We keep getting asked for a winder by firms that make small commutator motors for hand tools and kitchen machines. I want a dual flyer armature winding machine that also presses the commutators on, run by one operator. The first rotor has a 24 mm core, 40 long, with 12 slots. Its shaft is 5 mm thick and 120 long, sticking out 22 mm at one end and 58 at the other. The commutator is 12 mm across and 12 long, with 12 hooks about 15 mm across their tips, and sits 10 mm off the core on the long end. There are 12 coils of 60 turns in 0.2 mm wire. Later jobs go up to 0.5 mm wire.

We need 200 wound rotors an hour, and 1,500 N to press a commutator home. It has to fit on 2.5 by 1.2 m of floor, pass a 2.2 m doorway and weigh under 900 kg. Customers have single-phase 220 V on a 25 A breaker, and air at 6 bar. Guards must meet ISO 14120 and ISO 13857, and hands must never get near a turning flyer. If air or power fails, nothing may drop or let go of a rotor.

We'd build 40 a year, and each should cost us no more than about 25,000 euros to make. We're an ordinary special-machine builder: turning, milling, grinding, welding, sawing and sheet metal in house. Outside we can get castings, forgings, mouldings, printed parts, extrusions, heat treatment, plating and the usual catalogue drives and pneumatics.

**Design reasoning**

**Thirty-six seconds for two rotors**

200 rotors an hour is 18 s each. Two flyers lay opposite coils together, so 12 coils of 60 turns take 6 x 60 = 360 turns. A 3000 rpm servo geared 32:48 gives 2000 rpm, and the turns take 10.8 s. Indexing, hooking, breaking the leads and exchanging rotors add about 19 s by my estimate, so a cycle is about 30 s. One station would make 120 an hour. Two make 240. Four would add two more at my 320 mm pitch, and the machine would grow from 2235 to 2875 mm, past the 2.5 m allowed. So I build two stations with four flyers.

The rotors stand upright, commutator on top, with one winding head in front of them and one behind. Their line lies 580 mm behind the table's front edge, and the front head is in the way, so loading by hand would mean reaching over it. Instead the operator stands two rotors in nests in an open bay, and a transfer carries both 645 mm into the winder. Its 16 mm screw has a 20 mm lead. At 3000 rpm a screw this long comes too close to whirling, so I run it at 1500 rpm: 500 mm/s, or 1.3 s a trip. The press takes a third bay on the right.

**A form that stands still inside a turning flyer**

The form guides wire into the slots. The flyer circles it, so no fixed bracket can reach it. Magnets could hold it through the flyer's path, but they slip when a wire snags. I use two axes. The form's flange has one journal in the flyer and another in a toothed sleeve, which turns at the same speed about an axis 4 mm lower. A flange held on two fixed axes cannot turn. The flyer's arm passes through a 44 mm window in the sleeve, so the two must keep step: both run on 32:48 toothed belts from one countershaft.

Play in the bearings still lets the form roll slightly. A brass liner, 0.1 mm from the core, touches before the steel form, which stands 0.2 mm off.

One 750 W servo drives both flyers of a head. A servo for each flyer could be smaller, but the machine's eight servos already fill four two-axis drives. It would take a fifth drive as well as two more motors, against the 25,000 euros. For steady winding the torque is enough: 2.39 x 1.5, less belt losses, is 3.4 N m. Two wires at 12 N on the nozzles' 54.5 mm radius need 1.3 N m. The starts are still to be worked out, from the inertia of flyers and sleeves and the servo's peak torque.

The flyers are milled from 7075 aluminium and balanced. The forms are hardened O1 tool steel, polished and chromed, because wire slides over them all day. The heads withdraw 115 mm on 20 mm rods to let the transfer in.

**Holding the rotor and catching the leads**

A collet grips each shaft by a spring of about 560 N, and air only opens it: 0.5 N/mm² on a 50 mm piston is 982 N. The gripper fingers also close by spring, and the core rests on ledges. One 400 W servo indexes both rotors.

A lift lowers two nested shields over each commutator. When the outer one rises 8 mm, the inner one leaves a single hook bare on each side for the flyer to loop round. Both shields are nitrided steel, since wire rubs on them and the inner one also cuts. Without air the inner ones would sink by 8 mm, so a check spacer under their solenoid valve shuts the air in. A check valve on the cylinder's port, like the dip's, would hit the clamp carrier. The inner shields and their bar weigh about 1.5 kg, which 15 N / 491 mm² = 0.3 bar carries.

At the end the leads must be held while they are torn off. A 0.5 mm copper wire breaks at 0.196 mm² x 240 N/mm² = 47 N. Flat jaws under my 99 N clamp spring, at a friction of 0.2, hold only 40 N. So the blade carries a ring tooth that kinks the wire in a groove. I expect over 100 N from it, enough even for 0.65 mm wire.

**Pressing the commutator**

At 5 bar a single 50 mm cylinder gives 982 N, too little. A 63 mm one gives 1559 N, which leaves 4 % for friction. A tandem of two 50 mm pistons, less the 20 mm rod between them, gives (1963 + 1649) x 0.5 = 1806 N. It is tall, but ends at 1556 mm, under the 1750 mm roof. A load cell reads the force, a key in a core slot sets the angle to the hooks, and a ring magnet holds the rotor in the punch.

**What carries it all**

A cast bed would damp well, but 40 machines a year would have to pay for its patterns. I weld two bases from 45 x 45 x 2.5 tube and face their pads afterwards. Accuracy comes from three milled steel tables, 25 mm thick. They weigh 1.46 m² x 0.025 x 7850 = 287 kg. At 40 mm they would add 172 kg and take the machine from 800 to 972 kg, over the limit. Where the transfer's rail crosses from one table to the next, both are dowelled to one pad.

The winder is closed all round with extruded profile and polycarbonate, and while there is power, its doors are locked until the flyers stand. A shutter covers the transfer's opening. Its 12 mm cylinder pushes with 57 N, and the weight adds 6 N. ISO 14120 allows 75 N.

**Making and assembling**

At this volume nothing earns a mould. Cabinet panels, cabinet doors and most covers are laser-cut from 1.5 mm steel, and folded where they need a rim. Most plates and blocks are milled from 6061, which asks for round inside corners. Spindles are turned from 42CrMo4 with ground bearing seats. The lift's belt cover is sintered in PA12. Servos, screws, rails, bearings, belts, cylinders, grippers, tensioners and controls are bought.

The bases are welded, faced and painted, then get their switchgear and tables. Work holders come next, then the transfer. The heads' spindles are built on a bench, and keyways in the carriage plates line them up with the rotors. Columns, lift and crown follow, then the press, the guards and doors, and last the tensioner rack.

**Check against the brief**

- 200 rotors an hour with one operator: to be tested; I estimate 240 for the winder. Whether one person can load, press and unload within 18 s a rotor must still be worked out.
- Wire to 0.5 mm: the nozzles' 3 mm bores pass it; the clamps' hold is to be tested.
- 1,500 N press force: met by calculation, 1806 N at 5 bar.
- Floor 2.5 x 1.2 m: met, 2235 x 1045 mm.
- Doorway 2.2 m: met, 1966 mm over the beacon.
- Under 900 kg: met, 800 kg without wire spools.
- 220 V, 25 A: to be tested; the installed 3900 W / 220 V is 17.7 A, before the drives' losses and power factor. Below a factor of 0.71 the full load would pass 25 A, so the cycle's real current must be worked out from the drives' data before release.
- Air at 6 bar: met, regulated to 5.
- Guards: missed with the power cut, as the door locks are magnetic and then let go while the flyers may still be running down. Spring-locked ones that need power to open must replace them, and may take more room under the lintels. The shutter must get such a lock too, as the cut also dumps its air, and then only its 6 N of weight keeps it shut. The shutter's 63 N is within ISO 14120; the guarding as a whole is to be tested against both standards, also with the power cut.
- Nothing drops or lets go: to be tested by cutting air and power. Springs hold collets, grippers and clamps, a brake holds the lift, and check valves hold dip, shutter, ram and inner shields.
- 25,000 euros: not costed; bought parts and shop hours must be priced before release. The welded bases, shared flyer and index motors, and parts without moulds or patterns serve it.

I accept some weak spots. The clamps reach in on long bridges, which I estimate bend 0.1 to 0.2 mm when two leads tear at 80 N. This tooling takes cores under 30 mm; larger ones need new grippers, bars and flyers as well as the usual change parts.

**Running flyers and an overworked caster**

Rolled on three wheels, the larger base puts an estimated 273 kg on a 300 kg caster. I don't accept that, as a jolt on a door sill could break it and tip the base. Casters with a higher rating must be chosen, from that load and their maker's allowance for jolts; they may make the base taller.

The model that follows still has these casters, the magnetic locks and a shutter without a lock. All three hold up its release, as they could hurt someone.

design.py (build123d, millimetres) builds the pieces and their assembly, and ends with product, the parts list, where each made piece names the folder of its shop programs. Part 1 of 12:

FILE: design.py
"""Two-station dual flyer armature winder, with its loading transfer and commutator press."""
import math
from functools import cache

from build123d import *


UP, DOWN, LEFT, RIGHT, FRONT, BACK = (0, 0, 1), (0, 0, -1), (-1, 0, 0), (1, 0, 0), (0, -1, 0), (0, 1, 0)
ADD, CUT = Mode.ADD, Mode.SUBTRACT
HERE, FLIP, ABOUT = Location(), Rot(0, 180, 0), Rot(0, 0, 180)
TO_X, TO_Y = Rot(0, 90, 0), Rot(-90, 0, 0)  # lay a piece's z along +x, or along +y
SIDES = (-1, 1)


def grid(us, vs):
    return [(u, v) for u in us for v in vs]


def both(size):
    return (-size, size)


def square(pitch, other=None):
    return grid(both(pitch / 2), both((other or pitch) / 2))


def ring(circle, angles):
    return [(circle / 2 * math.cos(math.radians(a)), circle / 2 * math.sin(math.radians(a))) for a in angles]


def within(units, *places):
    """The places of a piece in each copy of a unit."""
    return [unit * place for unit in units for place in places]


# ---------------------------------------------------------------- Screw sets
# Set screws, lock nuts, and all threads on what turns or travels are set with medium thread locker.
PITCH = {3: 0.5, 4: 0.7, 5: 0.8, 6: 1, 8: 1.25, 10: 1.5}
CLEARANCE = {3: 3.4, 4: 4.5, 5: 5.5, 6: 6.6, 8: 9, 10: 11}
COUNTERBORE = {3: 6, 4: 8, 5: 10, 6: 11, 8: 15, 10: 18}
CAP_HEAD = {3: 5.5, 4: 7, 5: 8.5, 6: 10, 8: 13, 10: 16}
BUTTON_HEAD = {3: 5.7, 4: 7.6, 5: 9.5, 6: 10.5, 8: 14}
KEY = {3: 2.5, 4: 3, 5: 4, 6: 5, 8: 6, 10: 8}
CAP, BUTTON, SUNK, GRUB = "Cap screw", "Button screw", "Countersunk screw", "Set screw"
STANDARD = {CAP: "ISO4762", BUTTON: "ISO7380", SUNK: "ISO10642", GRUB: "ISO4026"}
FASTENERS = {}  # piece name: the places of all its copies


def seats(way, level, points, slot=None):
    """Where screw heads bear: shanks toward way, at that level along its axis; slot is the run of a profile's slot under them."""
    axis = [abs(w) for w in way].index(1)
    return [Plane((*p[:axis], level, *p[axis:]), x_dir=slot or (BACK if axis == 0 else RIGHT), z_dir=-Vector(way)).location for p in points]


def enrol(name, places):
    known = FASTENERS.setdefault(name, [])
    known += places
    return [f"{name}-{len(known) - len(places) + k + 1}" for k in range(len(places))]


class Screws:
    """Like screws on their seats, in each of the units. grip: what they pass freely; sunk, pocket: depth and diameter of the head's pocket; nuts: they hold in slot nuts."""

    def __init__(self, kind, d, length, grip, spots, units, sunk=0, pocket=0, nuts=False):
        self.kind, self.d, self.length, self.grip, self.spots, self.sunk, self.pocket = kind, d, length, grip, spots, sunk, pocket or COUNTERBORE[d]
        self.places = [within([unit], *spots) for unit in units]
        self.names = [enrol(f"{kind} M{d}x{length}", places) for places in self.places]
        self.nuts = [enrol("Slot nut", within(places, Pos(0, 0, -grip))) if nuts else [] for places in self.places]

    def meeting(self, shape, start, end, at):
        """The seats, in a piece's coordinates, whose screws meet it between two depths. at: the piece's place, if it doesn't share the unit's origin."""
        spots = self.spots if at is None else [at.inverse() * p for places in self.places for p in places]
        box = shape.bounding_box(optimal=False)
        inside = lambda p: all(a - 0.01 < v < b + 0.01 for a, v, b in zip(box.min, p, box.max))
        return [s for s in spots if any(inside((s * Pos(0, 0, -start - (end - start) * f)).position) for f in (0.05, 0.5, 0.95))]

    def threads(self, shape, at=None):
        """The tapped holes that a bought piece has for them."""
        return [thread(self.d, PITCH[self.d], (s * Pos(0, 0, -self.grip)).position, (s * Pos(0, 0, -self.length - 2 * PITCH[self.d] * (self.kind != GRUB))).position)
                for s in self.meeting(shape, self.grip, self.length, at)]


def thread(d, pitch, start, end, male=False):
    return {"male": male, "d": d, "pitch": pitch, "from": [round(v, 3) for v in start], "to": [round(v, 3) for v in end]}


# ---------------------------------------------------------------- Main sizes
HEIGHT, TABLE_Z, TABLE_T, TABLE_BEVEL = 1750, 740, 25, 6
WINDER_X, WINDER_Y = 355, 500  # half the winder's width and depth
LINE_Y = -225  # front of the feed and press bays
FEED_END, PRESS_START, PRESS_END, PRESS_BACK = 955, 960, 1400, 285
STATION_Y, STATION_X, AXIS_Z = 80, 160, 140  # the rotors' line, half their pitch, and the flyer axis above the table
KEYWAY, KEYWAY_D = 20, 2  # grooves in the tables line up the lane rail and the tongues of the supports
SOCKET = 4  # columns and pillars stand this deep in bored seats
OVERTRAVEL = 2  # from the ends of a servo slide's working stroke to its buffers
LEAD_IN, SLIP, SEAT_OVER, FLAT = 0.5, 0.02, 0.01, 0.5  # a shaft is under a hub that slips on (g6) and over a bearing's ring (k5); depth of a set screw's flat
DECK = Pos(0, 0, TABLE_Z)
WINDER = DECK * Pos(0, STATION_Y, 0)

# The armature that the tooling is set for
CORE_D, CORE_L, SLOTS, SHAFT_D, SHAFT_ENDS = 24, 40, 12, 5, (-42, 78)
ROOT_R = 0.5  # in the inside corners of tooling that is quenched right through
COMMUTATOR_D, TANG_D, TANG_W, COMMUTATOR_Z = 12, 15, 1.2, (30, 42)
SLOT_RIB = 1.4  # what finds a slot of the core, whose mouth is 1.6 wide

# ---------------------------------------------------------------- Bases
TUBE, TUBE_WALL, TUBE_R, SHEET = 45, 2.5, 4, 1.5
BASE_Z, FOOT_PLATE, FOOT_PLATE_T, PAD_T = 97, 115, 12, 8
BASE_TOP = TABLE_Z - TABLE_T - PAD_T
BASE_MID, OPENING_H = (BASE_Z + BASE_TOP) / 2, BASE_TOP - BASE_Z - 2 * TUBE
RAIL_Z = (OPENING_H + TUBE) / 2
SOLE_Z = BASE_Z - FOOT_PLATE_T
PRESS_FOOT_INSET, CASTER_INSET, CASTER_TRAIL, CASTER_STEM, WHEEL_D, WHEEL_DROP = 62.5, (68, 92), 10, 12, 48, 49  # a wheel swivels clear of its foot
WHEEL_W, FORK_W = 30, (32, 38)  # a heavy-duty caster's wheel, and its fork inside and outside


def side(start, end):
    """An opening of a base between two legs, from left to right as seen from outside: its middle, with -y outward, and its width."""
    a, b = Vector(*start, BASE_MID), Vector(*end, BASE_MID)
    return Plane((a + b) / 2, x_dir=b - a, z_dir=UP).location, (b - a).length


IN_X, IN_Y = WINDER_X - TUBE, WINDER_Y - TUBE
WINDER_FRONT = side((-IN_X, -WINDER_Y), (IN_X, -WINDER_Y))
WINDER_REAR = side((IN_X, WINDER_Y), (-IN_X, WINDER_Y))
WINDER_LEFT = side((-WINDER_X, IN_Y), (-WINDER_X, -IN_Y))
WINDER_STEP = side((WINDER_X, -IN_Y), (WINDER_X, LINE_Y))
WINDER_RIGHT = side((WINDER_X, LINE_Y + TUBE), (WINDER_X, IN_Y))
FEED_FRONT = side((WINDER_X, LINE_Y), (FEED_END - TUBE, LINE_Y))
FEED_REAR = side((FEED_END - TUBE, WINDER_Y), (WINDER_X, WINDER_Y))
FEED_RIGHT = side((FEED_END, LINE_Y + TUBE), (FEED_END, IN_Y))
PRESS_FRONT = side((PRESS_START + TUBE, LINE_Y), (PRESS_END - TUBE, LINE_Y))
PRESS_REAR = side((PRESS_END - TUBE, PRESS_BACK), (PRESS_START + TUBE, PRESS_BACK))
PRESS_LEFT = side((PRESS_START, PRESS_BACK - TUBE), (PRESS_START, LINE_Y + TUBE))
PRESS_RIGHT = side((PRESS_END, LINE_Y + TUBE), (PRESS_END, PRESS_BACK - TUBE))
TOP_RAIL = Pos(0, TUBE / 2, RAIL_Z)


def rails(*openings):
    return within([place for place, _ in openings], TOP_RAIL, Pos(0, 0, -2 * RAIL_Z) * TOP_RAIL)


def door_rails(opening):
    """The lower one is turned over, so that the pivot holes of both face the doors."""
    return within([opening[0]], TOP_RAIL, FLIP * TOP_RAIL)


def corner(x, y, turn):
    return Pos(x, y, BASE_Z) * Rot(0, 0, turn)


MAIN_CORNERS = [corner(-WINDER_X, -WINDER_Y, 0), corner(WINDER_X, -WINDER_Y, 90), corner(-WINDER_X, WINDER_Y, 270),
                corner(FEED_END, LINE_Y, 90), corner(FEED_END, WINDER_Y, 180), corner(WINDER_X, WINDER_Y, 180)]
PRESS_CORNERS = [corner(PRESS_START, LINE_Y, 0), corner(PRESS_END, LINE_Y, 90), corner(PRESS_END, PRESS_BACK, 180), corner(PRESS_START, PRESS_BACK, 270)]
LEGS = within([*MAIN_CORNERS, corner(WINDER_X, LINE_Y, 90), *PRESS_CORNERS], Pos(TUBE / 2, TUBE / 2, 0))
PADS = [Pos(p.position.X, p.position.Y, BASE_TOP) for p in LEGS] + [Pos(WINDER_X + TUBE, y, BASE_TOP) for y in (LINE_Y + TUBE / 2, WINDER_Y - TUBE / 2)]
FEET = within(MAIN_CORNERS, Pos(TUBE / 2, TUBE / 2, -BASE_Z)) + within(PRESS_CORNERS, Pos(PRESS_FOOT_INSET, PRESS_FOOT_INSET, -BASE_Z))
CASTERS = [Pos(p.position) for p in within(MAIN_CORNERS[:5], Pos(*CASTER_INSET, -FOOT_PLATE_T))]
TABLE_SCREWS = Screws(CAP, 8, 20, 13, seats(DOWN, PAD_T + 13, [(0, 0)]), PADS, sunk=12)
# Where the lane crosses from one table to the next, both lie on one pad and are dowelled to it. All pads are faced after welding
JOINT_PAD, JOINT_PAD_SIZE, TABLE_DOWEL = Pos(WINDER_X, 145, BASE_TOP), (110, 160), (8, 24)
JOINT_SCREWS = Screws(CAP, 8, 20, 13, seats(DOWN, PAD_T + 13, square(80, 120)), [JOINT_PAD], sunk=12)
TABLE_DOWELS = [JOINT_PAD * Pos(x, -35, 0) for x in both(40)]
PANEL_LAP, PANEL_H, FAN, FAN_HOLE = 15, 590, 125, 92
SCREWED_PANELS = [WINDER_REAR, WINDER_STEP]  # the others are welded on
PANEL_SCREWS = {o: Screws(BUTTON, 5, 8, SHEET, seats(BACK, -SHEET, grid(xs, both(RAIL_Z))), [o[0]]) for o, xs in zip(SCREWED_PANELS, (both(IN_X - 40), [0]))}
FAN_AT = {WINDER_STEP: (0, 25), WINDER_LEFT: (340, 25)}  # the left one is the outlet
FANS = [o[0] * Pos(x, -SHEET, z) for o, (x, z) in FAN_AT.items()]
CABLE_HOLE, PRESS_WAY = 36, (135, 605)  # cables and hoses pass the tables here, and the feed bay's side panel at this y and z
FRONT_LEFT, FRONT_RIGHT, REAR_LEFT, REAR_RIGHT, RACK_WAYS = (-270, -330), (285, -430), (-285, 425), (285, 425), grid([-280], both(125))
LANE_WAY, CONSOLE_WAY, RAM_WAY = (650, 250), (385, 430), (1200, 110)
TABLE_WAYS = [[FRONT_LEFT, FRONT_RIGHT, REAR_LEFT, REAR_RIGHT, *RACK_WAYS], [LANE_WAY, CONSOLE_WAY], [RAM_WAY]]
PRESS_GROMMET = Pos(FEED_END + SHEET, *PRESS_WAY) * Rot(0, 0, 90)
EYE_BOLT, EYE_INSET, FLOOR_Z = 12, (100, 50), BASE_Z + TUBE_R  # each table is slung by four eye bolts
# Plugs in the eye bolts' holes, and foam strips under the table and behind the doors, keep wire ends out of the switchgear
EYE_PLUGS = [DECK * Pos(x, EYE_INSET[1] - WINDER_Y, 0) for x in both(WINDER_X - EYE_INSET[0])]
SEAL_T, SEAL_SQUEEZE, TABLE_SEAL_W, DOOR_SEAL_W, HEEL_SQUEEZE, HEEL_SWEEP = 12, 3, 25, 12, 1, 29

# Cable trays hang under the top rails: one along each side of the winder, and a branch through the feed and press bays
TRAY_W, TRAY_H, TRAY_L, PRESS_TRAY_L, TRAY_EAR, TRAY_GAP, STRAP_PITCH = 80, 40, 620, 424, 30, 90, 160
TRAY_X, TRAY_Y, TRAY_Z = 276, PRESS_WAY[0], 590
TRAYS = [*[Pos(s * TRAY_X, TRAY_Y, TRAY_Z) * Rot(0, 0, -90 * s) for s in SIDES], Pos(TRAY_X + (TRAY_W + TRAY_L) / 2, TRAY_Y, TRAY_Z)]
PRESS_TRAY = Pos((PRESS_START + PRESS_END) / 2, TRAY_Y, TRAY_Z)

# Cabinet doors turn on pivots in the rails; a door's origin is on its pivot line, at half height
DOOR_T, DOOR_GAP, DOOR_H, PIVOT_WASHER, PIVOT_HOLE = 20, 3.5, OPENING_H - 4, 2, 8.2
PIVOT_INSET = DOOR_GAP + DOOR_T / 2
DOOR_SWING, FEED_DOOR_SWING = 111.9, 80.8


def door_places(opening):
    pivot = Pos(PIVOT_INSET - opening[1] / 2, DOOR_T / 2, 0)
    return within([opening[0]], pivot, FLIP * pivot)


DOORS = door_places(WINDER_FRONT) + door_places(FEED_FRONT) + door_places(PRESS_FRONT)[:1]
WINDER_DOOR_W, FEED_DOOR_W, PRESS_DOOR_W = WINDER_FRONT[1] / 2 - 5, FEED_FRONT[1] / 2 - 5, PRESS_FRONT[1] - 2 * DOOR_GAP
PIVOTS = within(DOORS, Pos(0, 0, -OPENING_H / 2), FLIP * Pos(0, 0, -OPENING_H / 2))
PULL_X, PULL_HOLE = [251, 217, 209, 209, 283], (30, 86)
PULLS = [door * Pos(x, -DOOR_T / 2, 0) for door, x in zip(DOORS, PULL_X)]
RECESS_X, RECESS_W, RECESS_D, SWITCH_RECESS_H, SOCKET_RECESS_H = 101.5, 140, 30, 140, 176
RECESS = Pos(RECESS_X, -DOOR_T / 2 + RECESS_D, 0)  # the middle of its floor
SOCKET_RECESS = DOORS[1] * RECESS * FLIP
GROMMET_AT, BIG_GROMMET_AT, ROCKER_AT = [(-27, 44), (-27, 0), (-27, -44), (27, 44)], (27, 0), (27, -44)
ISOLATOR = DOORS[0] * RECESS * Rot(90, 0, 0)
LOCK_X, LOCK_HOLE, BARREL_Z = 265.5, (22, 66), -3
LOCK = DOORS[1] * Pos(LOCK_X, -DOOR_T / 2, 0) * FLIP
BOLT_D, BOLT_STROKE, BOLT_KNOB_Z, BOLT_HOLE = 8, 14, 40, 9.5  # the switch door is bolted to the rail from inside, and the other door locks to it
DOOR_BOLT = DOORS[0] * Pos(270, 0, SHEET + 6 - DOOR_H / 2)
RATING_PLATE = DOORS[4] * Pos(275, -DOOR_T / 2, 220)
RATING_HOLES = square(87, 48)
RATING_SCREWS = Screws(BUTTON, 3, 6, 0.8, seats(BACK, -0.8, RATING_HOLES), [RATING_PLATE])
BLANKING_SCREWS = Screws(BUTTON, 3, 6, 0, seats(BACK, 0, RATING_HOLES), [DOORS[0] * Pos(44, -DOOR_T / 2, 220)])  # the plate's place on a winder that stands alone
CATCH_W, CATCH_T, CATCH_SEATS = 80, 12, seats(UP, -12, grid(both(25), [12]), RIGHT)
CATCHES = [o[0] * Pos(0, DOOR_T, OPENING_H / 2) for o in (WINDER_FRONT, FEED_FRONT, PRESS_FRONT)]
CATCH_SCREWS = Screws(BUTTON, 5, 20, CATCH_T, CATCH_SEATS, CATCHES)

# Link plates tie the tables together; the right-hand pair is for the next machine of a line
LINK_T, LINK_HOLES, LINK_Y = 18, 20, (-150, 215)
LINKS = [DECK * Pos(x, y, 0) for x, y in grid([(FEED_END + PRESS_START) / 2, PRESS_END], LINK_Y)]
LINK_SCREWS = Screws(CAP, 8, 20, 9, seats(DOWN, 9, grid(both(LINK_HOLES), [0])), LINKS[:2], sunk=9)

# Two-hand start buttons and the emergency stop at the tables' edge
BOX, BOX_H, BOX_Y, BOX_LEAD_Z, SHELF_T = 62, 67, -40, 31, 3
BOX_BRACKETS = [Pos(x, LINE_Y, 680) for x in (460, 880, 1265, 1330)]
BOX_TOPS = within(BOX_BRACKETS, Pos(0, BOX_Y, BOX_H))
BOX_SCREWS = Screws(BUTTON, 4, 10, SHELF_T, seats(UP, -SHELF_T, grid(both(20), [BOX_Y])), BOX_BRACKETS)

# ---------------------------------------------------------------- Switchgear: origin at the middle of the plate's face, behind the winder's doors
BACKPLATE, BACKPLATE_T, BACKPLATE_RIM, GEAR_L = Pos(0, LINE_Y + 10, BASE_MID), 3, 34, 540
PASSAGE_D, PASSAGE_X = 50, 262  # the cables pass to the trays here
PASSAGES = grid(both(PASSAGE_X), [PRESS_WAY[1] - BASE_MID])
SHIM_T, SHIM_W, BACKPLATE_SLOT = 2.5, 20, 4  # the plate goes in with this play at each side; shims, peeled to suit, and slots take up what the weldment is off
BACKPLATE_X, BACKPLATE_HOLES = IN_X - SHIM_T, grid([-22], both(RAIL_Z))
BACKPLATE_SCREWS = Screws(BUTTON, 5, 12, BACKPLATE_T + SHIM_T, [s for way in (LEFT, RIGHT) for s in seats(way, way[0] * (BACKPLATE_X - BACKPLATE_T), BACKPLATE_HOLES)], [BACKPLATE])
DRIVE_SIZE, DRIVE_Z, DRIVE_PITCH, DUCT, DUCT_Z, DIN_Z = (70, 165, 160), 160, 120, (40, 60), (25, -150), (-62, -215)
SERVO_DRIVES = [BACKPLATE * Pos(DRIVE_PITCH * (k - 1.5), 0, DRIVE_Z) for k in range(4)]
DRIVE_SCREWS = Screws(BUTTON, 4, 8, 3, seats(BACK, -3, grid([0], both(DRIVE_SIZE[2] / 2 + 7))), SERVO_DRIVES)
DUCTS, DIN_RAILS = ([BACKPLATE * Pos(0, 0, z) for z in zs] for zs in (DUCT_Z, DIN_Z))
RISER_W, RISER_L, RISER_X = 30, 300, 286
RISERS = [BACKPLATE * Pos(x, 0, DUCT_Z[1] + (RISER_L - DUCT[0]) / 2) * TO_X for x in both(RISER_X)]
DIN_SCREWS = Screws(BUTTON, 5, 8, 1, seats(BACK, -1, grid(both(200), [0])), DIN_RAILS)
DIN_W, DIN_H = 35, 7.5  # DIN rail 35 x 7.5
MODULES = {  # name: rail, middle, width, depth, height
    "Breaker": (0, -240, 36, 70, 85), "Control breaker": (0, -212, 18, 70, 85),
    "Line filter": (0, -180, 45, 90, 100), "Contactor": (0, -134, 45, 90, 80), "Second contactor": (0, -88, 45, 90, 80), "Power supply": (0, -30, 60, 120, 120),
    "Safety relay": (0, 18, 22.5, 115, 100), "Motion controller": (0, 150, 230, 90, 110), "Earth terminals": (1, -240, 60, 42, 48), "Terminal strip": (1, -20, 340, 42, 48),
    "Transfer start relay": (1, 175, 22.5, 100, 80), "Press start relay": (1, 200, 22.5, 100, 80), "Standstill monitor": (1, 225, 22.5, 100, 80), "Stage driver": (1, 253, 28, 100, 80),
    "Shutter relay": (1, -200, 17.5, 100, 80),
}
VALVE_TERMINAL, VALVES, VALVE_PITCH = BACKPLATE * Pos(-60, BACKPLATE_T, -105) * ABOUT, 11, 16  # on the plate's back
VALVE_END = VALVES * VALVE_PITCH / 2 + 2
VALVE_SCREWS = Screws(CAP, 4, 16, 12, seats(BACK, -12, grid(both(VALVE_END + 8), [0])), [VALVE_TERMINAL])
VALVE_OUTLETS = [(6,), (4, 4), (4,), (4,), (4,), (4,), (4, 4), (4,), (4,), (6,), (4, 4)]  # each valve's tubes; the other outlets are plugged
PRESS_VALVE, PRESS_VALVE_W = BACKPLATE * Pos(130, BACKPLATE_T, -105) * ABOUT, 56
PRESS_VALVE_SCREWS = Screws(CAP, 4, 16, 12, seats(BACK, -12, grid(both(PRESS_VALVE_W / 2 + 8), [0])), [PRESS_VALVE])
AIR_HOLE_AT, INLET_AT = (-170, 0), (290, -200)  # in the winder's left panel
AIR_UNIT = WINDER_LEFT[0] * Pos(-300, -SHEET, 0)
AIR_UNIT_SCREWS = Screws(BUTTON, 5, 10, SHEET, seats(FRONT, SHEET, grid(both(25), [0])), [AIR_UNIT])
AIR_GROMMET, INLET = (WINDER_LEFT[0] * Pos(x, -SHEET, z) for x, z in (AIR_HOLE_AT, INLET_AT))
INLET_THREAD, INLET_BACK, INLET_POLES, VALVE_PLUG = 25, 30, ring(11, (90, 210, 330)), (-28, 62)
STUD_L, STUD_FOOT, LUG_T, LUG_L = 16, 1, 1, 22
EARTH_STUDS = [Pos(-280, -390, FLOOR_Z + SHEET), Pos(PRESS_START + 120, 200, FLOOR_Z + SHEET),
               *[door * Pos(30, SHEET - DOOR_T / 2, z) * TO_Y for door, z in zip(DOORS, both(215))]]
TWIN_PITCH, TWIN_H, MAINS_D = 20, 33, 11  # twin clamps DIN 3015-3 hold both mains leads at each end of their loop to the switch door
MAINS_CLAMPS = [Pos(-160, -350, FLOOR_Z + SHEET), DOORS[0] * Pos(RECESS_X, SHEET - DOOR_T / 2, -150) * TO_Y]
MAINS_CLAMP_SCREWS = Screws(CAP, 6, 30, 22, seats(DOWN, TWIN_H, [(0, 0)]), MAINS_CLAMPS)

# ---------------------------------------------------------------- Guards: 40 x 40 profile with slot I8
PROFILE, MOUTH, LIP, SLOT_W, SLOT_FLOOR, CORE_BORE, KEY_HOLE = 40, 8.2, 4.5, 20, 12.25, 6.8, 7
HALF = PROFILE / 2
POST_X, POST_Y, SIDE_POST_Y = WINDER_X - HALF, WINDER_Y - HALF, LINE_Y + HALF
LINE_LEFT, LINE_RIGHT, FASCIA_Y = WINDER_X + 2 + HALF, PRESS_END - HALF, -65
SILL_Z, MID_Z, TOP_Z = TABLE_Z + HALF, 1430, HEIGHT - HALF
POST_L, CROSS_L, ROOF_RAIL_L = HEIGHT - TABLE_Z, 2 * POST_X - PROFILE, 2 * POST_Y - PROFILE
TIE_L, SILL_L = POST_X - PROFILE, SIDE_POST_Y + POST_Y - PROFILE
LINE_L, LINE_SIDE_L, BEAM_L = LINE_RIGHT - LINE_LEFT - PROFILE, POST_Y - SIDE_POST_Y - PROFILE, POST_Y - FASCIA_Y - PROFILE
LINE_MID_X, LINE_MID_Y, BEAM_X, TIE_Y = (LINE_LEFT + LINE_RIGHT) / 2, (SIDE_POST_Y + POST_Y) / 2, 885, (0, PROFILE)
CONSOLE_W, CONSOLE_H, CONSOLE_D = 350, TOP_Z - MID_Z - PROFILE, 70
CONSOLE_X = LINE_LEFT + HALF + CONSOLE_W / 2
CONSOLE_POST_X = CONSOLE_X + CONSOLE_W / 2 + HALF
ALONG_Y, AGAINST_Y = Rot(0, 0, 90), Rot(0, 0, -90)
POSTS = [DECK * Pos(x, y, 0) for x, y in grid(both(POST_X), both(POST_Y)) + grid((LINE_LEFT, LINE_RIGHT), (SIDE_POST_Y, POST_Y))]
SIDE_POST = DECK * Pos(POST_X, SIDE_POST_Y, 0)
CONSOLE_POST = Pos(CONSOLE_POST_X, FASCIA_Y, MID_Z - HALF)
SILL_Y, INNER_SILL_Y = POST_Y - HALF - SILL_L / 2, SIDE_POST_Y + HALF + SILL_L / 2
MEMBERS = {  # name: length and places
    "Cross rail": (CROSS_L, [Pos(0, y, z) for z, y in grid((MID_Z, TOP_Z), both(POST_Y))]),
    "Roof rail": (ROOF_RAIL_L, [Pos(x, 0, TOP_Z) * ALONG_Y for x in (-POST_X, 0, POST_X)]),
    "Roof tie": (TIE_L, [Pos(s * POST_X / 2, y, TOP_Z) for s, y in zip(SIDES, TIE_Y)]),
    "Door rail": (SILL_L, [Pos(POST_X, -SILL_Y, MID_Z) * ALONG_Y]),
    "Sill": (SILL_L, [Pos(POST_X, INNER_SILL_Y, SILL_Z) * ALONG_Y, *[Pos(x, s * SILL_Y, SILL_Z) * Rot(0, 0, -90 * s) for x, s in grid(both(POST_X), SIDES)],
                      Pos(LINE_LEFT, INNER_SILL_Y, SILL_Z) * ALONG_Y]),
    "Line rail": (LINE_L, [Pos(LINE_MID_X, y, z) for y, z in ((POST_Y, SILL_Z), (POST_Y, MID_Z), (POST_Y, TOP_Z), (FASCIA_Y, TOP_Z))]),
    "Line side rail": (LINE_SIDE_L, [Pos(x, LINE_MID_Y, z) * ALONG_Y for x, z in ((LINE_RIGHT, SILL_Z + LINK_T), (LINE_LEFT, MID_Z), (LINE_LEFT, TOP_Z), (LINE_RIGHT, TOP_Z))]),
    "Roof beam": (BEAM_L, [Pos(BEAM_X, (FASCIA_Y + POST_Y) / 2, TOP_Z) * ALONG_Y]),
    "Console rail": (CONSOLE_W, [Pos(CONSOLE_X, FASCIA_Y, MID_Z)]),
}
# A screw in each end of a rail slides in the slot of the member that it butts on, and is tightened through a key hole
END_SCREWS = {name: Screws(BUTTON, 8, 20, LIP, (seats(RIGHT, -length / 2 - LIP, [(0, 0)]) + seats(LEFT, length / 2 + LIP, [(0, 0)]))[:1 if name == "Sill" else 2], places)
              for name, (length, places) in MEMBERS.items()}
THROUGH_GRIP, PROFILE_POCKET = 16, 14


def through_screws(name, xs, units, length=30, packing=0):
    return Screws(CAP, 8, length, THROUGH_GRIP + packing, seats(DOWN, THROUGH_GRIP - HALF, grid(xs, [0])), MEMBERS[name][1][units], sunk=PROFILE - THROUGH_GRIP, pocket=PROFILE_POCKET)


SILL_SCREWS = through_screws("Sill", [0], slice(6))
SIDE_POST_SCREW = through_screws("Roof rail", [SIDE_POST_Y], slice(2, 3))
CONSOLE_POST_SCREW = through_screws("Line rail", [CONSOLE_POST_X - LINE_MID_X], slice(3, 4))
REAR_RAIL_SCREWS = through_screws("Line rail", [CONSOLE_POST_X - LINE_MID_X, 300], slice(1))
SIDE_RAIL_SCREWS = through_screws("Line side rail", [y - LINE_MID_Y for y in LINK_Y], slice(1), 45, LINK_T)

PANE_T, BITE, THIN_PANE, ROOF_T, LANE_TOP, ROUTED_R = 8, 12, 5, 4, 1145, 3
UPPER_Z, UPPER_H = (MID_Z + TOP_Z) / 2, CONSOLE_H + 2 * BITE
EYELET_D, EYELET_L, WIRE_HOLES = 8, 10, [(-360, 945), (-290, 1055), (400, 1060), (415, 945)]  # y and z of the wires in the left pane
REAR_PANE = Pos(LINE_MID_X, POST_Y + 10, (SILL_Z + MID_Z) / 2)
REAR_OPENING_H, CLIP_PITCH = MID_Z - SILL_Z - PROFILE, 316
CLIPS = [REAR_PANE * Rot(0, turn, 0) * Pos(x, -10, -reach / 2) for turn, reach, xs in (
    (0, REAR_OPENING_H, both(CLIP_PITCH)), (180, REAR_OPENING_H, (-CLIP_PITCH, 0, CLIP_PITCH)),
    (90, LINE_L, both(CLIP_PITCH / 2)), (270, LINE_L, both(CLIP_PITCH / 2))) for x in xs]
CLIP_SCREWS = Screws(BUTTON, 5, 16, THIN_PANE, seats(FRONT, 10 + THIN_PANE, [(0, 13)]), CLIPS)
ROOF, LINE_ROOF = Pos(0, 0, HEIGHT), Pos(LINE_MID_X, 0, HEIGHT)
ROOF_SCREWS = Screws(BUTTON, 5, 12, ROOF_T, seats(DOWN, ROOF_T, grid(both(POST_X), both(380)), BACK), [ROOF], nuts=True)
LINE_ROOF_SCREWS = Screws(BUTTON, 5, 12, ROOF_T, seats(DOWN, ROOF_T, grid(both((LINE_L + PROFILE) / 2), (-20, 400)), BACK), [LINE_ROOF], nuts=True)
TABS = [Pos(LINE_RIGHT, POST_Y - HALF, z) for z in (908, 1348)]
TAB_SCREWS = Screws(BUTTON, 5, 12, 3, seats(BACK, -3, grid([0], both(10)), UP), TABS, nuts=True)
BEACON_PLATE, BEACON_PLATE_X, BEACON_PLATE_D, BEACON_PLATE_T = Pos(0, -WINDER_Y, HEIGHT), (249, WINDER_X), 60, 10
BEACON, BEACON_LEAD = BEACON_PLATE * Pos(314, BEACON_PLATE_D / 2, BEACON_PLATE_T), (308, 44)
BEACON_PLATE_SCREWS = Screws(CAP, 5, 12, 4, seats(DOWN, 4, grid((260, 277), [HALF]), RIGHT), [BEACON_PLATE], sunk=6, nuts=True)
BEACON_SCREWS = Screws(CAP, 4, 10, 3, seats(DOWN, 3, grid(both(25), [0])), [BEACON])
BINDER_AT, BUNDLE_D, BINDER_Z = (10, 17), 22, (935, 1250)  # the lines to the heads and to the lift are strapped to the posts at these heights
BINDERS = [seats((sx, 0, 0), sx * (POST_X - HALF), [(sy * POST_Y, BINDER_Z[k])], (0, 0, -sx * sy))[0] for sx, sy, k in ((-1, -1, 0), (1, 1, 0), (-1, 1, 1), (1, 1, 1))]

# Glazed doors; a door's origin is on its hinge line, at half height, with +x toward its free edge and -y outward
LEAF_T, LEAF_W, HINGE_H, HINGE_HOLE_X, HINGE_HOLE_Z, HINGE_PITCH = 6, 24, 44, 16, 13, 240
STILE, STILE_T, GLAZED_H, PANE_LAP = 28, 8, MID_Z - HALF - TABLE_Z - 4, 14
GLAZED_Z = (TABLE_Z + MID_Z - HALF) / 2
GLAZED_X, SIDE_DOOR_X = (6, POST_X - HINGE_HOLE_X - 1), (6, SILL_L + 2)
GLAZED_SPAN, SIDE_DOOR_SPAN = both(GLAZED_H / 2), (PROFILE - GLAZED_H / 2, GLAZED_H / 2)
HINGE_LINE = Pos(HINGE_HOLE_X - POST_X, -WINDER_Y - LEAF_T, 0)
GLAZED = within(within([Pos(0, 0, GLAZED_Z)], HERE, ABOUT), HINGE_LINE, FLIP * HINGE_LINE)
SIDE_DOOR = Pos(WINDER_X + LEAF_T, HINGE_HOLE_X - POST_Y, GLAZED_Z) * ALONG_Y
HINGE_LEVELS = [(-HINGE_PITCH, 0, HINGE_PITCH)] * 2 + [both(HINGE_PITCH)] * 2 + [(-HINGE_PITCH, 0, HINGE_PITCH)]  # the rear doors hang on two hinges
HINGES = [door * Pos(0, 0, z) for door, levels in zip([*GLAZED, SIDE_DOOR], HINGE_LEVELS) for z in levels]
POST_LEAF_SCREWS = Screws(SUNK, 5, 16, LEAF_T + LIP, seats(BACK, 0, grid([-HINGE_HOLE_X], both(HINGE_HOLE_Z))), HINGES)
HINGE_STRIPS = within([*GLAZED, SIDE_DOOR], *seats(BACK, LEAF_T, [(-HINGE_HOLE_X, 0)], UP))
DOOR_LEAF_SCREWS = Screws(SUNK, 5, 12, LEAF_T, seats(BACK, 0, grid([HINGE_HOLE_X], both(HINGE_HOLE_Z))), HINGES)
GLASS_Y = LEAF_T + STILE_T
GLAZED_PULL_X, SIDE_PULL_X = GLAZED_X[1] - 64, SIDE_DOOR_X[1] - 64
GLAZED_PULLS = within(GLAZED, Pos(GLAZED_PULL_X, GLASS_Y, 0)) + [SIDE_DOOR * Pos(SIDE_PULL_X, GLASS_Y, 0)]
# Each door has a coded steel actuator behind its top stile, which a magnetic guard lock under the lintel reads and holds
INTERLOCK_X, INTERLOCK_H, INTERLOCK_D, ACTUATOR_W, ACTUATOR_T = 55, 28, 44, 60, 10
INTERLOCKS = within([Pos(0, 0, MID_Z - HALF)], *within([HERE, ABOUT], *[Pos(x, STILE_T - WINDER_Y, 0) for x in both(INTERLOCK_X)]), Pos(WINDER_X - STILE_T, LINE_Y - 60, 0) * ALONG_Y)
INTERLOCK_SCREWS = Screws(BUTTON, 5, 20, CATCH_T, seats(UP, -CATCH_T, grid(both(41), [HALF - STILE_T]), RIGHT), INTERLOCKS, nuts=True)
ACTUATOR_SCREWS = Screws(CAP, 3, 10, 6, seats(FRONT, 6, grid(both(20), [-9])), INTERLOCKS, sunk=4)

# A shutter closes the transfer's opening in the right pane while the flyers run; origin on the table, in the middle of the pane
GATE, GATE_Y = DECK * Pos(POST_X, 0, 0), (INNER_SILL_Y + SILL_L / 2, SILL_Y - SILL_L / 2)
SHUTTER_T, SHUTTER_GAP, SHUTTER_LAP, SHUTTER_STROKE, SHUTTER_EDGE, LIP_T = 2, 2, 15, 400, 264, 2
CHANNEL_W, CHANNEL_LEG, CHANNEL_WALL, CHANNEL_Z = 8, 15, 2, (PROFILE + SHUTTER_GAP, 800)
SHUTTER_X = -(PANE_T + CHANNEL_W - SHUTTER_T) / 2  # its outer face
CHANNEL = GATE * Pos(-(PANE_T + CHANNEL_W) / 2, GATE_Y[0] - SHUTTER_LAP - CHANNEL_WALL - 1, 0)
RODLESS_SIZE, RODLESS_BORE, RODLESS_CAP, SLIDER_Z, SLIDER_T = 30, 12, 40, (100, 180), 10  # air and weight close it with 63 N; ISO 14120 allows 75
RODLESS_AT = (-(PANE_T + RODLESS_SIZE) / 2, SHUTTER_EDGE + SLIDER_T + RODLESS_SIZE / 2)
RODLESS_Z = (SLIDER_Z[0] - RODLESS_CAP, SLIDER_Z[1] + SHUTTER_STROKE + RODLESS_CAP)
RODLESS_REEDS = (sum(SLIDER_Z) / 2, sum(SLIDER_Z) / 2 + SHUTTER_STROKE)
SHUTTER_PORTS = within([GATE], *seats(FRONT, RODLESS_AT[1] + RODLESS_SIZE / 2, grid([RODLESS_AT[0]], (RODLESS_Z[0] + 30, RODLESS_Z[0] + 10))))  # down, up
SHUTTER_FOOT, SCREW_NOTCH, RAIL_NOTCH = 8, 19, (KEYWAY + 2 * SHUTTER_GAP, (0, 18))  # ISO 13857: slots of 20 at most, as a flyer passes 124 away
SENSOR_D, SENSOR_L, SENSOR_AT = 12, 45, (251, 55)  # the safety sensor sees the shutter's metal only when it is down
SHUTTER_SENSOR = GATE * Pos(-PANE_T / 2, *SENSOR_AT) * TO_X
RODLESS_SCREWS = Screws(BUTTON, 5, 20, PANE_T, seats(LEFT, PANE_T / 2, grid([RODLESS_AT[1]], (RODLESS_Z[0] + 20, RODLESS_Z[1] - 20))), [GATE])
SHUTTER_SCREWS = Screws(BUTTON, 4, 8, SHUTTER_T, seats(BACK, SHUTTER_EDGE - SHUTTER_T, grid([SHUTTER_X - 16], (SLIDER_Z[0] + 10, SLIDER_Z[1] - 10))), [GATE])

# Console: origin at the middle of its face
CONSOLE = Pos(CONSOLE_X, FASCIA_Y - HALF, UPPER_Z)
SCREEN, SCREEN_W, SCREEN_H, SCREEN_HOLE = Pos(-34, 0, 2), 240, 190, (216, 166)
KEY_X, KEY_Z, DEVICE_HOLE = 140, [94 - 48.5 * k for k in range(5)], 22.3
CONSOLE_KEYS = [CONSOLE * Pos(KEY_X, 0, z) * Rot(90, 0, 0) for z in KEY_Z]
CONSOLE_SCREWS = Screws(BUTTON, 5, 10, SHEET, [turn * s for turn in (HERE, FLIP) for s in seats(UP, CONSOLE_H / 2 - SHEET, grid(both(100), [HALF]), RIGHT)], [CONSOLE], nuts=True)
CONSOLE_LID_SCREWS = Screws(BUTTON, 3, 6, SHEET, [turn * s for turn in (HERE, FLIP) for s in seats(DOWN, CONSOLE_H / 2, [(0, CONSOLE_D - 11)])], [CONSOLE])
LID_PLAY = 0.3  # at each side of the lid, for the bends' scatter and two coats of powder
SCREEN_SCREWS = Screws(BUTTON, 3, 6, SHEET, seats(FRONT, SHEET, square(SCREEN_W - 12, SCREEN_H - 12)), [CONSOLE * SCREEN])
LEGEND_T, STOP_GUARD_T, CONSOLE_LEAD, CONSOLE_LEAD_D, KEY_STROKE, DEVICE_DEPTH = 1, 4, (-150, -105), 16, 3, 32
DEVICES = within(CONSOLE_KEYS, Pos(0, 0, LEGEND_T)) + [BOX_TOPS[3] * Pos(0, 0, STOP_GUARD_T)]

# ---------------------------------------------------------------- Catalogue sizes of the drives
SERVOS = {60: (70, 5.5, 50, 14, 30), 80: (90, 6.6, 70, 19, 35)}  # servo 60 and 80: hole circle, hole, spigot, shaft and its length
SERVO_FLANGE_T = 8
BEARINGS = {6001: (12, 28, 8), 6002: (15, 32, 9), 6004: (20, 42, 12), 6005: (25, 47, 12), 6900: (10, 22, 6), 3007: (35, 62, 20)}
SEAT_GRIP = 0.01  # a housing's seat is this much under its bearing (M6); the bearings that are tight on both rings have clearance C3
SNAP_RINGS = {6001: (30.8, 1.35, 0.85, 32), 6002: (36.7, 2.06, 1.12, 38), 6004: (46.3, 2.06, 1.12, 47)}  # ISO 464: outside, from the bearing's face, thickness; and its recess
CIRCLIPS = {25: (23.9, 1.2, 3), 35: (33, 1.5, 3.9), 47: (49.5, 1.75, 4.4), 62: (65, 2, 5.5)}  # DIN 471 on a shaft, DIN 472 in a bore: groove, thickness, width
CLIP_PLAY, PIN_GRIP = 0.1, 0.02  # a circlip's groove is this much wider; a dowel's hole is this much under (P7)
BELT_PITCH, BELT_W, BELT_T, PULLEY_W, GROOVE_R, GROOVE_SINK = 5, 9, 1.6, 13, 1.55, 0.55  # timing belt 5M
GROOVE_FLANK, GROOVE_TIP_R = 7, 0.5  # a 5M groove opens by this angle a side, and is rounded where the roots of the belt's teeth lie
SMALL_TEETH, COUNTER_TEETH, SLIDE_TEETH, SPINDLE_TEETH = 24, 32, 40, 48
IDLER_D, IDLER_W, IDLER_AT, IDLER_SLOT = 30, 11, (80, 30), 10  # a roller on the back of each 525 belt: along and beside its line of centres; it is set in a slot
SHAFT_KEYS = {10: (3, 1.8, 1.4, 10), 14: (5, 3, 2.3, 20), 18: (6, 3.5, 2.8, 20), 19: (6, 3.5, 2.8, 12)}  # DIN 6885: width, depth in shaft and in hub, length
DOWEL_D, DOWEL_L = 3, 16
DOWEL_SLOT = 0.5  # the second dowel of a pair slips into a slot that is this much longer than wide
SCREW_D, NUT_D, NUT_L, NUT_FLANGE, NUT_FLANGE_T, NUT_FLATS, NUT_CIRCLE = 16, 28, 32, 48, 10, 40, 38  # ball nut 16
DIAGONALS = (45, 135, 225, 315)


def servo_screws(size, units):
    return Screws(CAP, {60: 5, 80: 6}[size], 16, SERVO_FLANGE_T, seats(UP, -SERVO_FLANGE_T, ring(SERVOS[size][0], DIAGONALS)), units)


def nut_screws(units, way=DOWN):
    return Screws(CAP, 5, 20, NUT_FLANGE_T, seats(way, NUT_FLANGE_T * (way == DOWN), ring(NUT_CIRCLE, DIAGONALS)), units)


def hub_screws(bore, units):
    return Screws(GRUB, 4, 6, 0, seats(LEFT, bore / 2 - FLAT + 6, [(0, PULLEY_W / 2)]), units, sunk=30)


def key_middle(d):
    """From the pulley's face."""
    return PULLEY_W if SHAFT_KEYS[d][3] > PULLEY_W else PULLEY_W / 2


def key_places(d, pulleys):
    """The key lies opposite the set screw, with its z toward the hub."""
    return within(pulleys, Pos(SHAFT_KEYS[d][1] - d / 2, 0, key_middle(d)) * Rot(0, -90, 0))


def pulley_d(teeth):
    return round(teeth * BELT_PITCH / math.pi - 1.14, 2)


def belt_place(start, end, axis):
    return Plane(start, x_dir=Vector(end) - Vector(start), z_dir=axis).location


# ---------------------------------------------------------------- Head slides: origin on the table at the rotors' line, +y away from the rotors
HEADS = [WINDER * ABOUT, WINDER]  # front, rear
HEAD_STROKE, HEAD_LEAD = 115, 5
GUIDE_X, GUIDE_Z, GUIDE_D, SUPPORT_T, SUPPORT_H, BUFFER_T = 89, 49, 20, 16, 68, 4
HOUSING_U, CARRIAGE_U, BUSH_U = (142, 212), (142, 246), (146, 242)  # u: along a spindle, from the rotor's axis with the head advanced
SUPPORT_Y = (BUSH_U[0] - OVERTRAVEL - BUFFER_T - SUPPORT_T / 2, BUSH_U[1] + HEAD_STROKE + OVERTRAVEL + BUFFER_T + SUPPORT_T / 2)
SUPPORTS = within(HEADS, *[Pos(x, y, 0) * turn for x in both(GUIDE_X) for y, turn in zip(SUPPORT_Y, (HERE, ABOUT))])
SUPPORT_SCREWS = Screws(CAP, 6, 40, 28, seats(DOWN, 28, grid(both(18), [0])), SUPPORTS, sunk=SUPPORT_H - 28)
SUPPORT_GRUBS = Screws(GRUB, 6, 8, 0, seats(DOWN, GUIDE_Z + GUIDE_D / 2 + 8, [(0, 0)]), SUPPORTS[1::2], sunk=2)
GUIDES = within(HEADS, *[Pos(x, 0, GUIDE_Z) for x in both(GUIDE_X)])
HEAD_SCREW_Z, FREE_END_Y, FIXED_END_Y, SLIDE_BELT_Y = 25, 159, (340, 365), 388
SLIDE_MOTOR_AT, MOTOR_PLATE_W, MOTOR_PLATE_T, MOTOR_FOOT, TAKE_UP = (160, 371, 36), 62, 12, 88, 3
FIXED_ENDS = within(HEADS, Pos(0, sum(FIXED_END_Y) / 2, 0))
FIXED_END_SCREWS = Screws(CAP, 6, 40, 28, seats(DOWN, 28, square(46, 13)), FIXED_ENDS, sunk=6)  # BK 12 base
SLIDE_MOTORS = within(HEADS, Pos(SLIDE_MOTOR_AT) * TO_Y)
SLIDE_MOTOR_PLATES = within(HEADS, Pos(SLIDE_MOTOR_AT[0], SLIDE_MOTOR_AT[1] + MOTOR_PLATE_T / 2, 0))
SLIDE_MOTOR_SCREWS = servo_screws(60, SLIDE_MOTORS)
MOTOR_FOOT_HOLES = grid(both(37), [0])
SLIDE_PLATE_SCREWS = Screws(CAP, 5, 30, 20, seats(DOWN, 20, MOTOR_FOOT_HOLES), SLIDE_MOTOR_PLATES)
SLIDE_BELT_ENDS = ((0, SLIDE_BELT_Y, HEAD_SCREW_Z), (SLIDE_MOTOR_AT[0], SLIDE_BELT_Y, SLIDE_MOTOR_AT[2]))
SLIDE_PULLEYS = within(HEADS, Pos(SLIDE_BELT_ENDS[1]) * TO_Y * AGAINST_Y)
SLIDE_PULLEY_GRUBS = hub_screws(14, SLIDE_PULLEYS)
CLEAR_T, CLEAR_FOOT, BELT_ROOM = 2, 22, 4  # clear covers over the belts, and the room in them round the pulleys' flanges
COVER_R = [round(pulley_d(teeth) / 2 + 2 + BELT_ROOM + CLEAR_T) for teeth in (SMALL_TEETH, SLIDE_TEETH)]
SLIDE_COVER_X, SLIDE_COVER_H = (-COVER_R[0], SLIDE_MOTOR_AT[0] + COVER_R[1]), SLIDE_MOTOR_AT[2] + COVER_R[1]
SLIDE_COVER_Y, SHAFT_SLOTS = (SLIDE_BELT_Y - 2.5 - CLEAR_T, SLIDE_BELT_Y + PULLEY_W + 2.5 + CLEAR_T), (11.5, 16 + TAKE_UP)
SLIDE_COVER_FEET = grid((SLIDE_COVER_X[0] - 13, SLIDE_COVER_X[1] + 13), [sum(SLIDE_COVER_Y) / 2])
SLIDE_COVER_SCREWS = Screws(BUTTON, 4, 8, CLEAR_T, seats(DOWN, CLEAR_T, SLIDE_COVER_FEET), HEADS)

# ---------------------------------------------------------------- Winding heads: origin on the flyer axes, where the rotors stand with the head advanced inside
CARRIAGES = within(HEADS, Pos(0, HEAD_STROKE, AXIS_Z))
SPINDLES = within(CARRIAGES, *[Pos(x, 0, 0) for x in both(STATION_X)])
BUSH_TOP, CARRIAGE_T, CARRIAGE_W = 21, 12, 430
CARRIAGE_Z = GUIDE_Z + BUSH_TOP - AXIS_Z

BED_Z = CARRIAGE_Z + CARRIAGE_T
BUSH_UNITS = within(CARRIAGES, *[Pos(x, sum(BUSH_U) / 2, GUIDE_Z - AXIS_Z) for x in both(GUIDE_X)])
BUSH_UNIT_SCREWS = Screws(CAP, 6, 16, 5.5, seats(DOWN, BUSH_TOP + 5.5, square(40, 70)), BUSH_UNITS, sunk=6.5)  # SC20LUU
NUT_BLOCK_U = (170, 202)
HEAD_NUTS = within(CARRIAGES, Pos(0, NUT_BLOCK_U[1], HEAD_SCREW_Z - AXIS_Z) * TO_Y)
HEAD_NUT_SCREWS = nut_screws(HEAD_NUTS)
NUT_BLOCK_SCREWS = Screws(CAP, 6, 16, 5.5, seats(DOWN, CARRIAGE_Z + 5.5, grid(both(14), [180])), CARRIAGES, sunk=6.5)
HOUSING_W, HOUSING_FOOT, HOUSING_FOOT_T, HOUSING_MID = 72, 104, 20, sum(HOUSING_U) / 2
HOUSING_SCREWS = Screws(CAP, 6, 30, HOUSING_FOOT_T, seats(DOWN, BED_Z + HOUSING_FOOT_T, grid(both(44), (149, 205))), SPINDLES)
OFFSET = 4  # the sleeve turns about an axis this far under the flyer's, so the flange that both carry cannot turn
SLEEVE_AXIS = [(0, -OFFSET)]
FORM_U, FORM_GAP, FORM_PLATE_U, NOSE_U, FLYER_U = (3.7, 29), 0.2, (29, 37), (38, 58), (60, 84)  # the form's lips overlap the slots' edges
SLEEVE_D, SLEEVE_TEETH_U, ECCENTRIC_U, SPIGOT_L, SPINDLE_END, WIRE_BORE = 66, (103, 132), (104, 134), 2, 258, 6
NOSE_BEARING_U, SLEEVE_BEARING_U, FLYER_BEARING_U = (42, 54), (108, 128), (62, 68)
SLEEVE_JOURNAL, FLANGE_JOURNAL = BEARINGS[3007][0] + SEAT_OVER, BEARINGS[6900][0] - SLIP / 2  # ground: tight (k5), and a slip fit (g5) in the ring that nothing backs
LINER_SIZE, LINER_R, LINER_U, LINER_GAP, LINER_PLAY = (20, 42), 3.5, 20, 0.1, 0.06  # a brass liner in the form's seat steadies it on the core, and keeps its lips off
FLYER_BORE, SPINDLE_TAIL, COUNTER_END, THREAD_RELIEF = 16, 18, 14, 2
FRONT_BELT_U, MOTOR_BELT_U, REAR_BELT_U = (104, 117), 219, (232, 245)
ARM_T, ROLLER_D, ROLLER_W, ROLLER_PIN = 12, 12, 3.6, 3
FLYER_ROLLER, SPINDLE_ROLLER, FLYER_HUB, WEIGHT_T, WEIGHT_R = (80, 50), (91, 6), 28, 24, 54
NOZZLE_U, NOZZLE_R, NOZZLE_D = (12, 18, 26), 54.5, 6  # its mouth, its shoulder on the arm's end, and its tail
ROLLER_SLOT, FLYER_GROOVES = 4, [((NOZZLE_U[2] + 1, 88), 53), ((88, 71), 43)]  # the wire's groove and the roller's pocket: ends and floor
SLEEVE_WINDOW = 44  # the weight stays clear in it even if flyer and sleeve are a belt's tooth out of step
ROLLERS = within(SPINDLES, *[Pos(0, u, z) * TO_X for u, z in (SPINDLE_ROLLER, FLYER_ROLLER)])
FORM_DOWEL_AT, FORM_DOWEL_U = grid(both(7), [3]), (sum(FORM_PLATE_U) - DOWEL_L) / 2
FORM_DOWEL_FLOOR, FLANGE_DOWEL_FLOOR = FORM_DOWEL_U - 2, FORM_DOWEL_U + DOWEL_L + 2  # of the holes that slip over them
ECCENTRIC_SCREWS = Screws(CAP, 4, 12, 3.5, seats(BACK, HOUSING_U[0] - 3.5, ring(58, (90, 210, 330))), SPINDLES, sunk=4.5)
FLYER_GRUB_U = 77
FLYER_GRUBS = Screws(GRUB, 5, 8, 0, seats(LEFT, FLYER_BORE / 2 - FLAT + 8, [(FLYER_GRUB_U, 0)]), SPINDLES)
FORM_PLATE_SCREWS = Screws(CAP, 4, 10, 3.5, seats(BACK, FORM_PLATE_U[1] - 3.5, grid(both(7), [-OFFSET])), SPINDLES, sunk=4.5)
FORM_SCREWS = Screws(CAP, 4, 20, 12.5, seats(BACK, FORM_U[1] - 12.5, grid([0], both(14))), SPINDLES, sunk=6)
COUNTER_W, COUNTER_TOP, FLYER_MOTOR_AT, FLYER_PLATE_W, FLYER_PLATE_Z = 50, 42, (0, 202, 85), 90, (22, 130)
COUNTER_SCREWS = Screws(CAP, 6, 30, HOUSING_FOOT_T, seats(DOWN, BED_Z + HOUSING_FOOT_T, grid(both(33), (155, 199))), CARRIAGES)
FLYER_PLATE_HOLES = grid(both(14), [33])
FLYER_PLATE_SCREWS = Screws(CAP, 6, 16, 3.5, seats(FRONT, FLYER_MOTOR_AT[1] + 3.5, FLYER_PLATE_HOLES), CARRIAGES, sunk=6.5)
FLYER_MOTORS = within(CARRIAGES, Pos(FLYER_MOTOR_AT) * TO_Y)
FLYER_MOTOR_SCREWS = servo_screws(80, FLYER_MOTORS)
MOTOR_PULLEYS = within(CARRIAGES, Pos(0, MOTOR_BELT_U, FLYER_MOTOR_AT[2]) * TO_Y * AGAINST_Y)
MOTOR_PULLEY_GRUBS = hub_screws(19, MOTOR_PULLEYS)
END_WASHER_D, END_WASHER_T = 22, 3.5  # it clamps pulley, bearings and spacer on the countershaft
COUNTER_END_U = REAR_BELT_U[1] + PULLEY_W
COUNTER_END_SCREWS = Screws(SUNK, 5, 16, END_WASHER_T + LEAD_IN, seats(FRONT, COUNTER_END_U + END_WASHER_T, [(0, 0)]), CARRIAGES)
# Between countershaft and spindle, a bracket carries the idlers of that spindle's two belts
BRACKET_L, BRACKET_W, BRACKET_H, BRACKET_T = 65, 30, 42, 4
IDLER_REACH = (REAR_BELT_U[0] - FRONT_BELT_U[0] - BRACKET_L) / 2
IDLER_BRACKETS = within(CARRIAGES, *[Pos(s * IDLER_AT[0], (front + rear + PULLEY_W) / 2, BED_Z) for s, front, rear in zip(SIDES, FRONT_BELT_U, REAR_BELT_U)])
IDLER_Z = (-BED_Z - IDLER_AT[1] - OFFSET / 2, -BED_Z - IDLER_AT[1])
BRACKET_SCREWS = Screws(BUTTON, 5, 12, BRACKET_T, seats(DOWN, BRACKET_T, grid([0], both(14))), IDLER_BRACKETS)
IDLER_SCREWS = Screws(CAP, 6, 16, BRACKET_T, [s for way, z in zip((FRONT, BACK), IDLER_Z) for s in seats(way, way[1] * (BRACKET_L / 2 - BRACKET_T), [(0, z)])], IDLER_BRACKETS)
WIRE_SPINDLES = (1, 0, 3, 2)  # the spindle that each tensioner feeds
WIRE_PULLEY_D, WIRE_PULLEY_Y, WIRE_PULLEY_STUD = 18, 12.5, 8  # in its groove; behind the cover; its hollow stud
# A guard and a tray meet round the sleeves, over the front belts; a cover with a hood encloses the rear belts and carries the wire pulleys
BELT_GUARD_U, BELT_GUARD_X, GUARD_TOP, GUARD_GAP, SLEEVE_HOLE = 96, STATION_X + HOUSING_FOOT / 2 + 2 * SHEET, COUNTER_TOP + SHEET, 0.5, SLEEVE_D + 4
BELT_GUARD_SCREWS = Screws(BUTTON, 4, 10, 2 * SHEET, [s for way in (LEFT, RIGHT) for s in seats(way, -way[0] * BELT_GUARD_X, [(168, BED_Z + 10)])], CARRIAGES)
HEAD_COVER_U, HEAD_COVER_X, HOOD_W, HOOD_U, HOOD_TOP = 265.5, CARRIAGE_W / 2 + SHEET, 65, 243, 119
HEAD_COVER_SCREWS = Screws(BUTTON, 4, 10, SHEET, [s for way in (LEFT, RIGHT) for s in seats(way, -way[0] * HEAD_COVER_X, [(230, BED_Z - CARRIAGE_T / 2)])], CARRIAGES)

# ---------------------------------------------------------------- Work holders: origin on the table, on a rotor's axis
STATIONS = within([WINDER], *[Pos(x, 0, 0) for x in both(STATION_X)])
HOLDER_D, HOLDER_Z, HOLDER_FLANGE, HOLDER_FLANGE_T = 54, (-40, 60), 76, 12
COLLET_Z, COLLET_D, COLLET_MOUTH, COLLET_TAPER, COLLET_SLIT, SLIT_Z = (70, 110), 9, 13, 14, 0.6, 84
INDEX_NOSE_D, GUIDE_NOSE_R = COLLET_MOUTH + 4, 1.5  # at each turn the wire slides over the round, polished noses of the index spindle and the outer shield
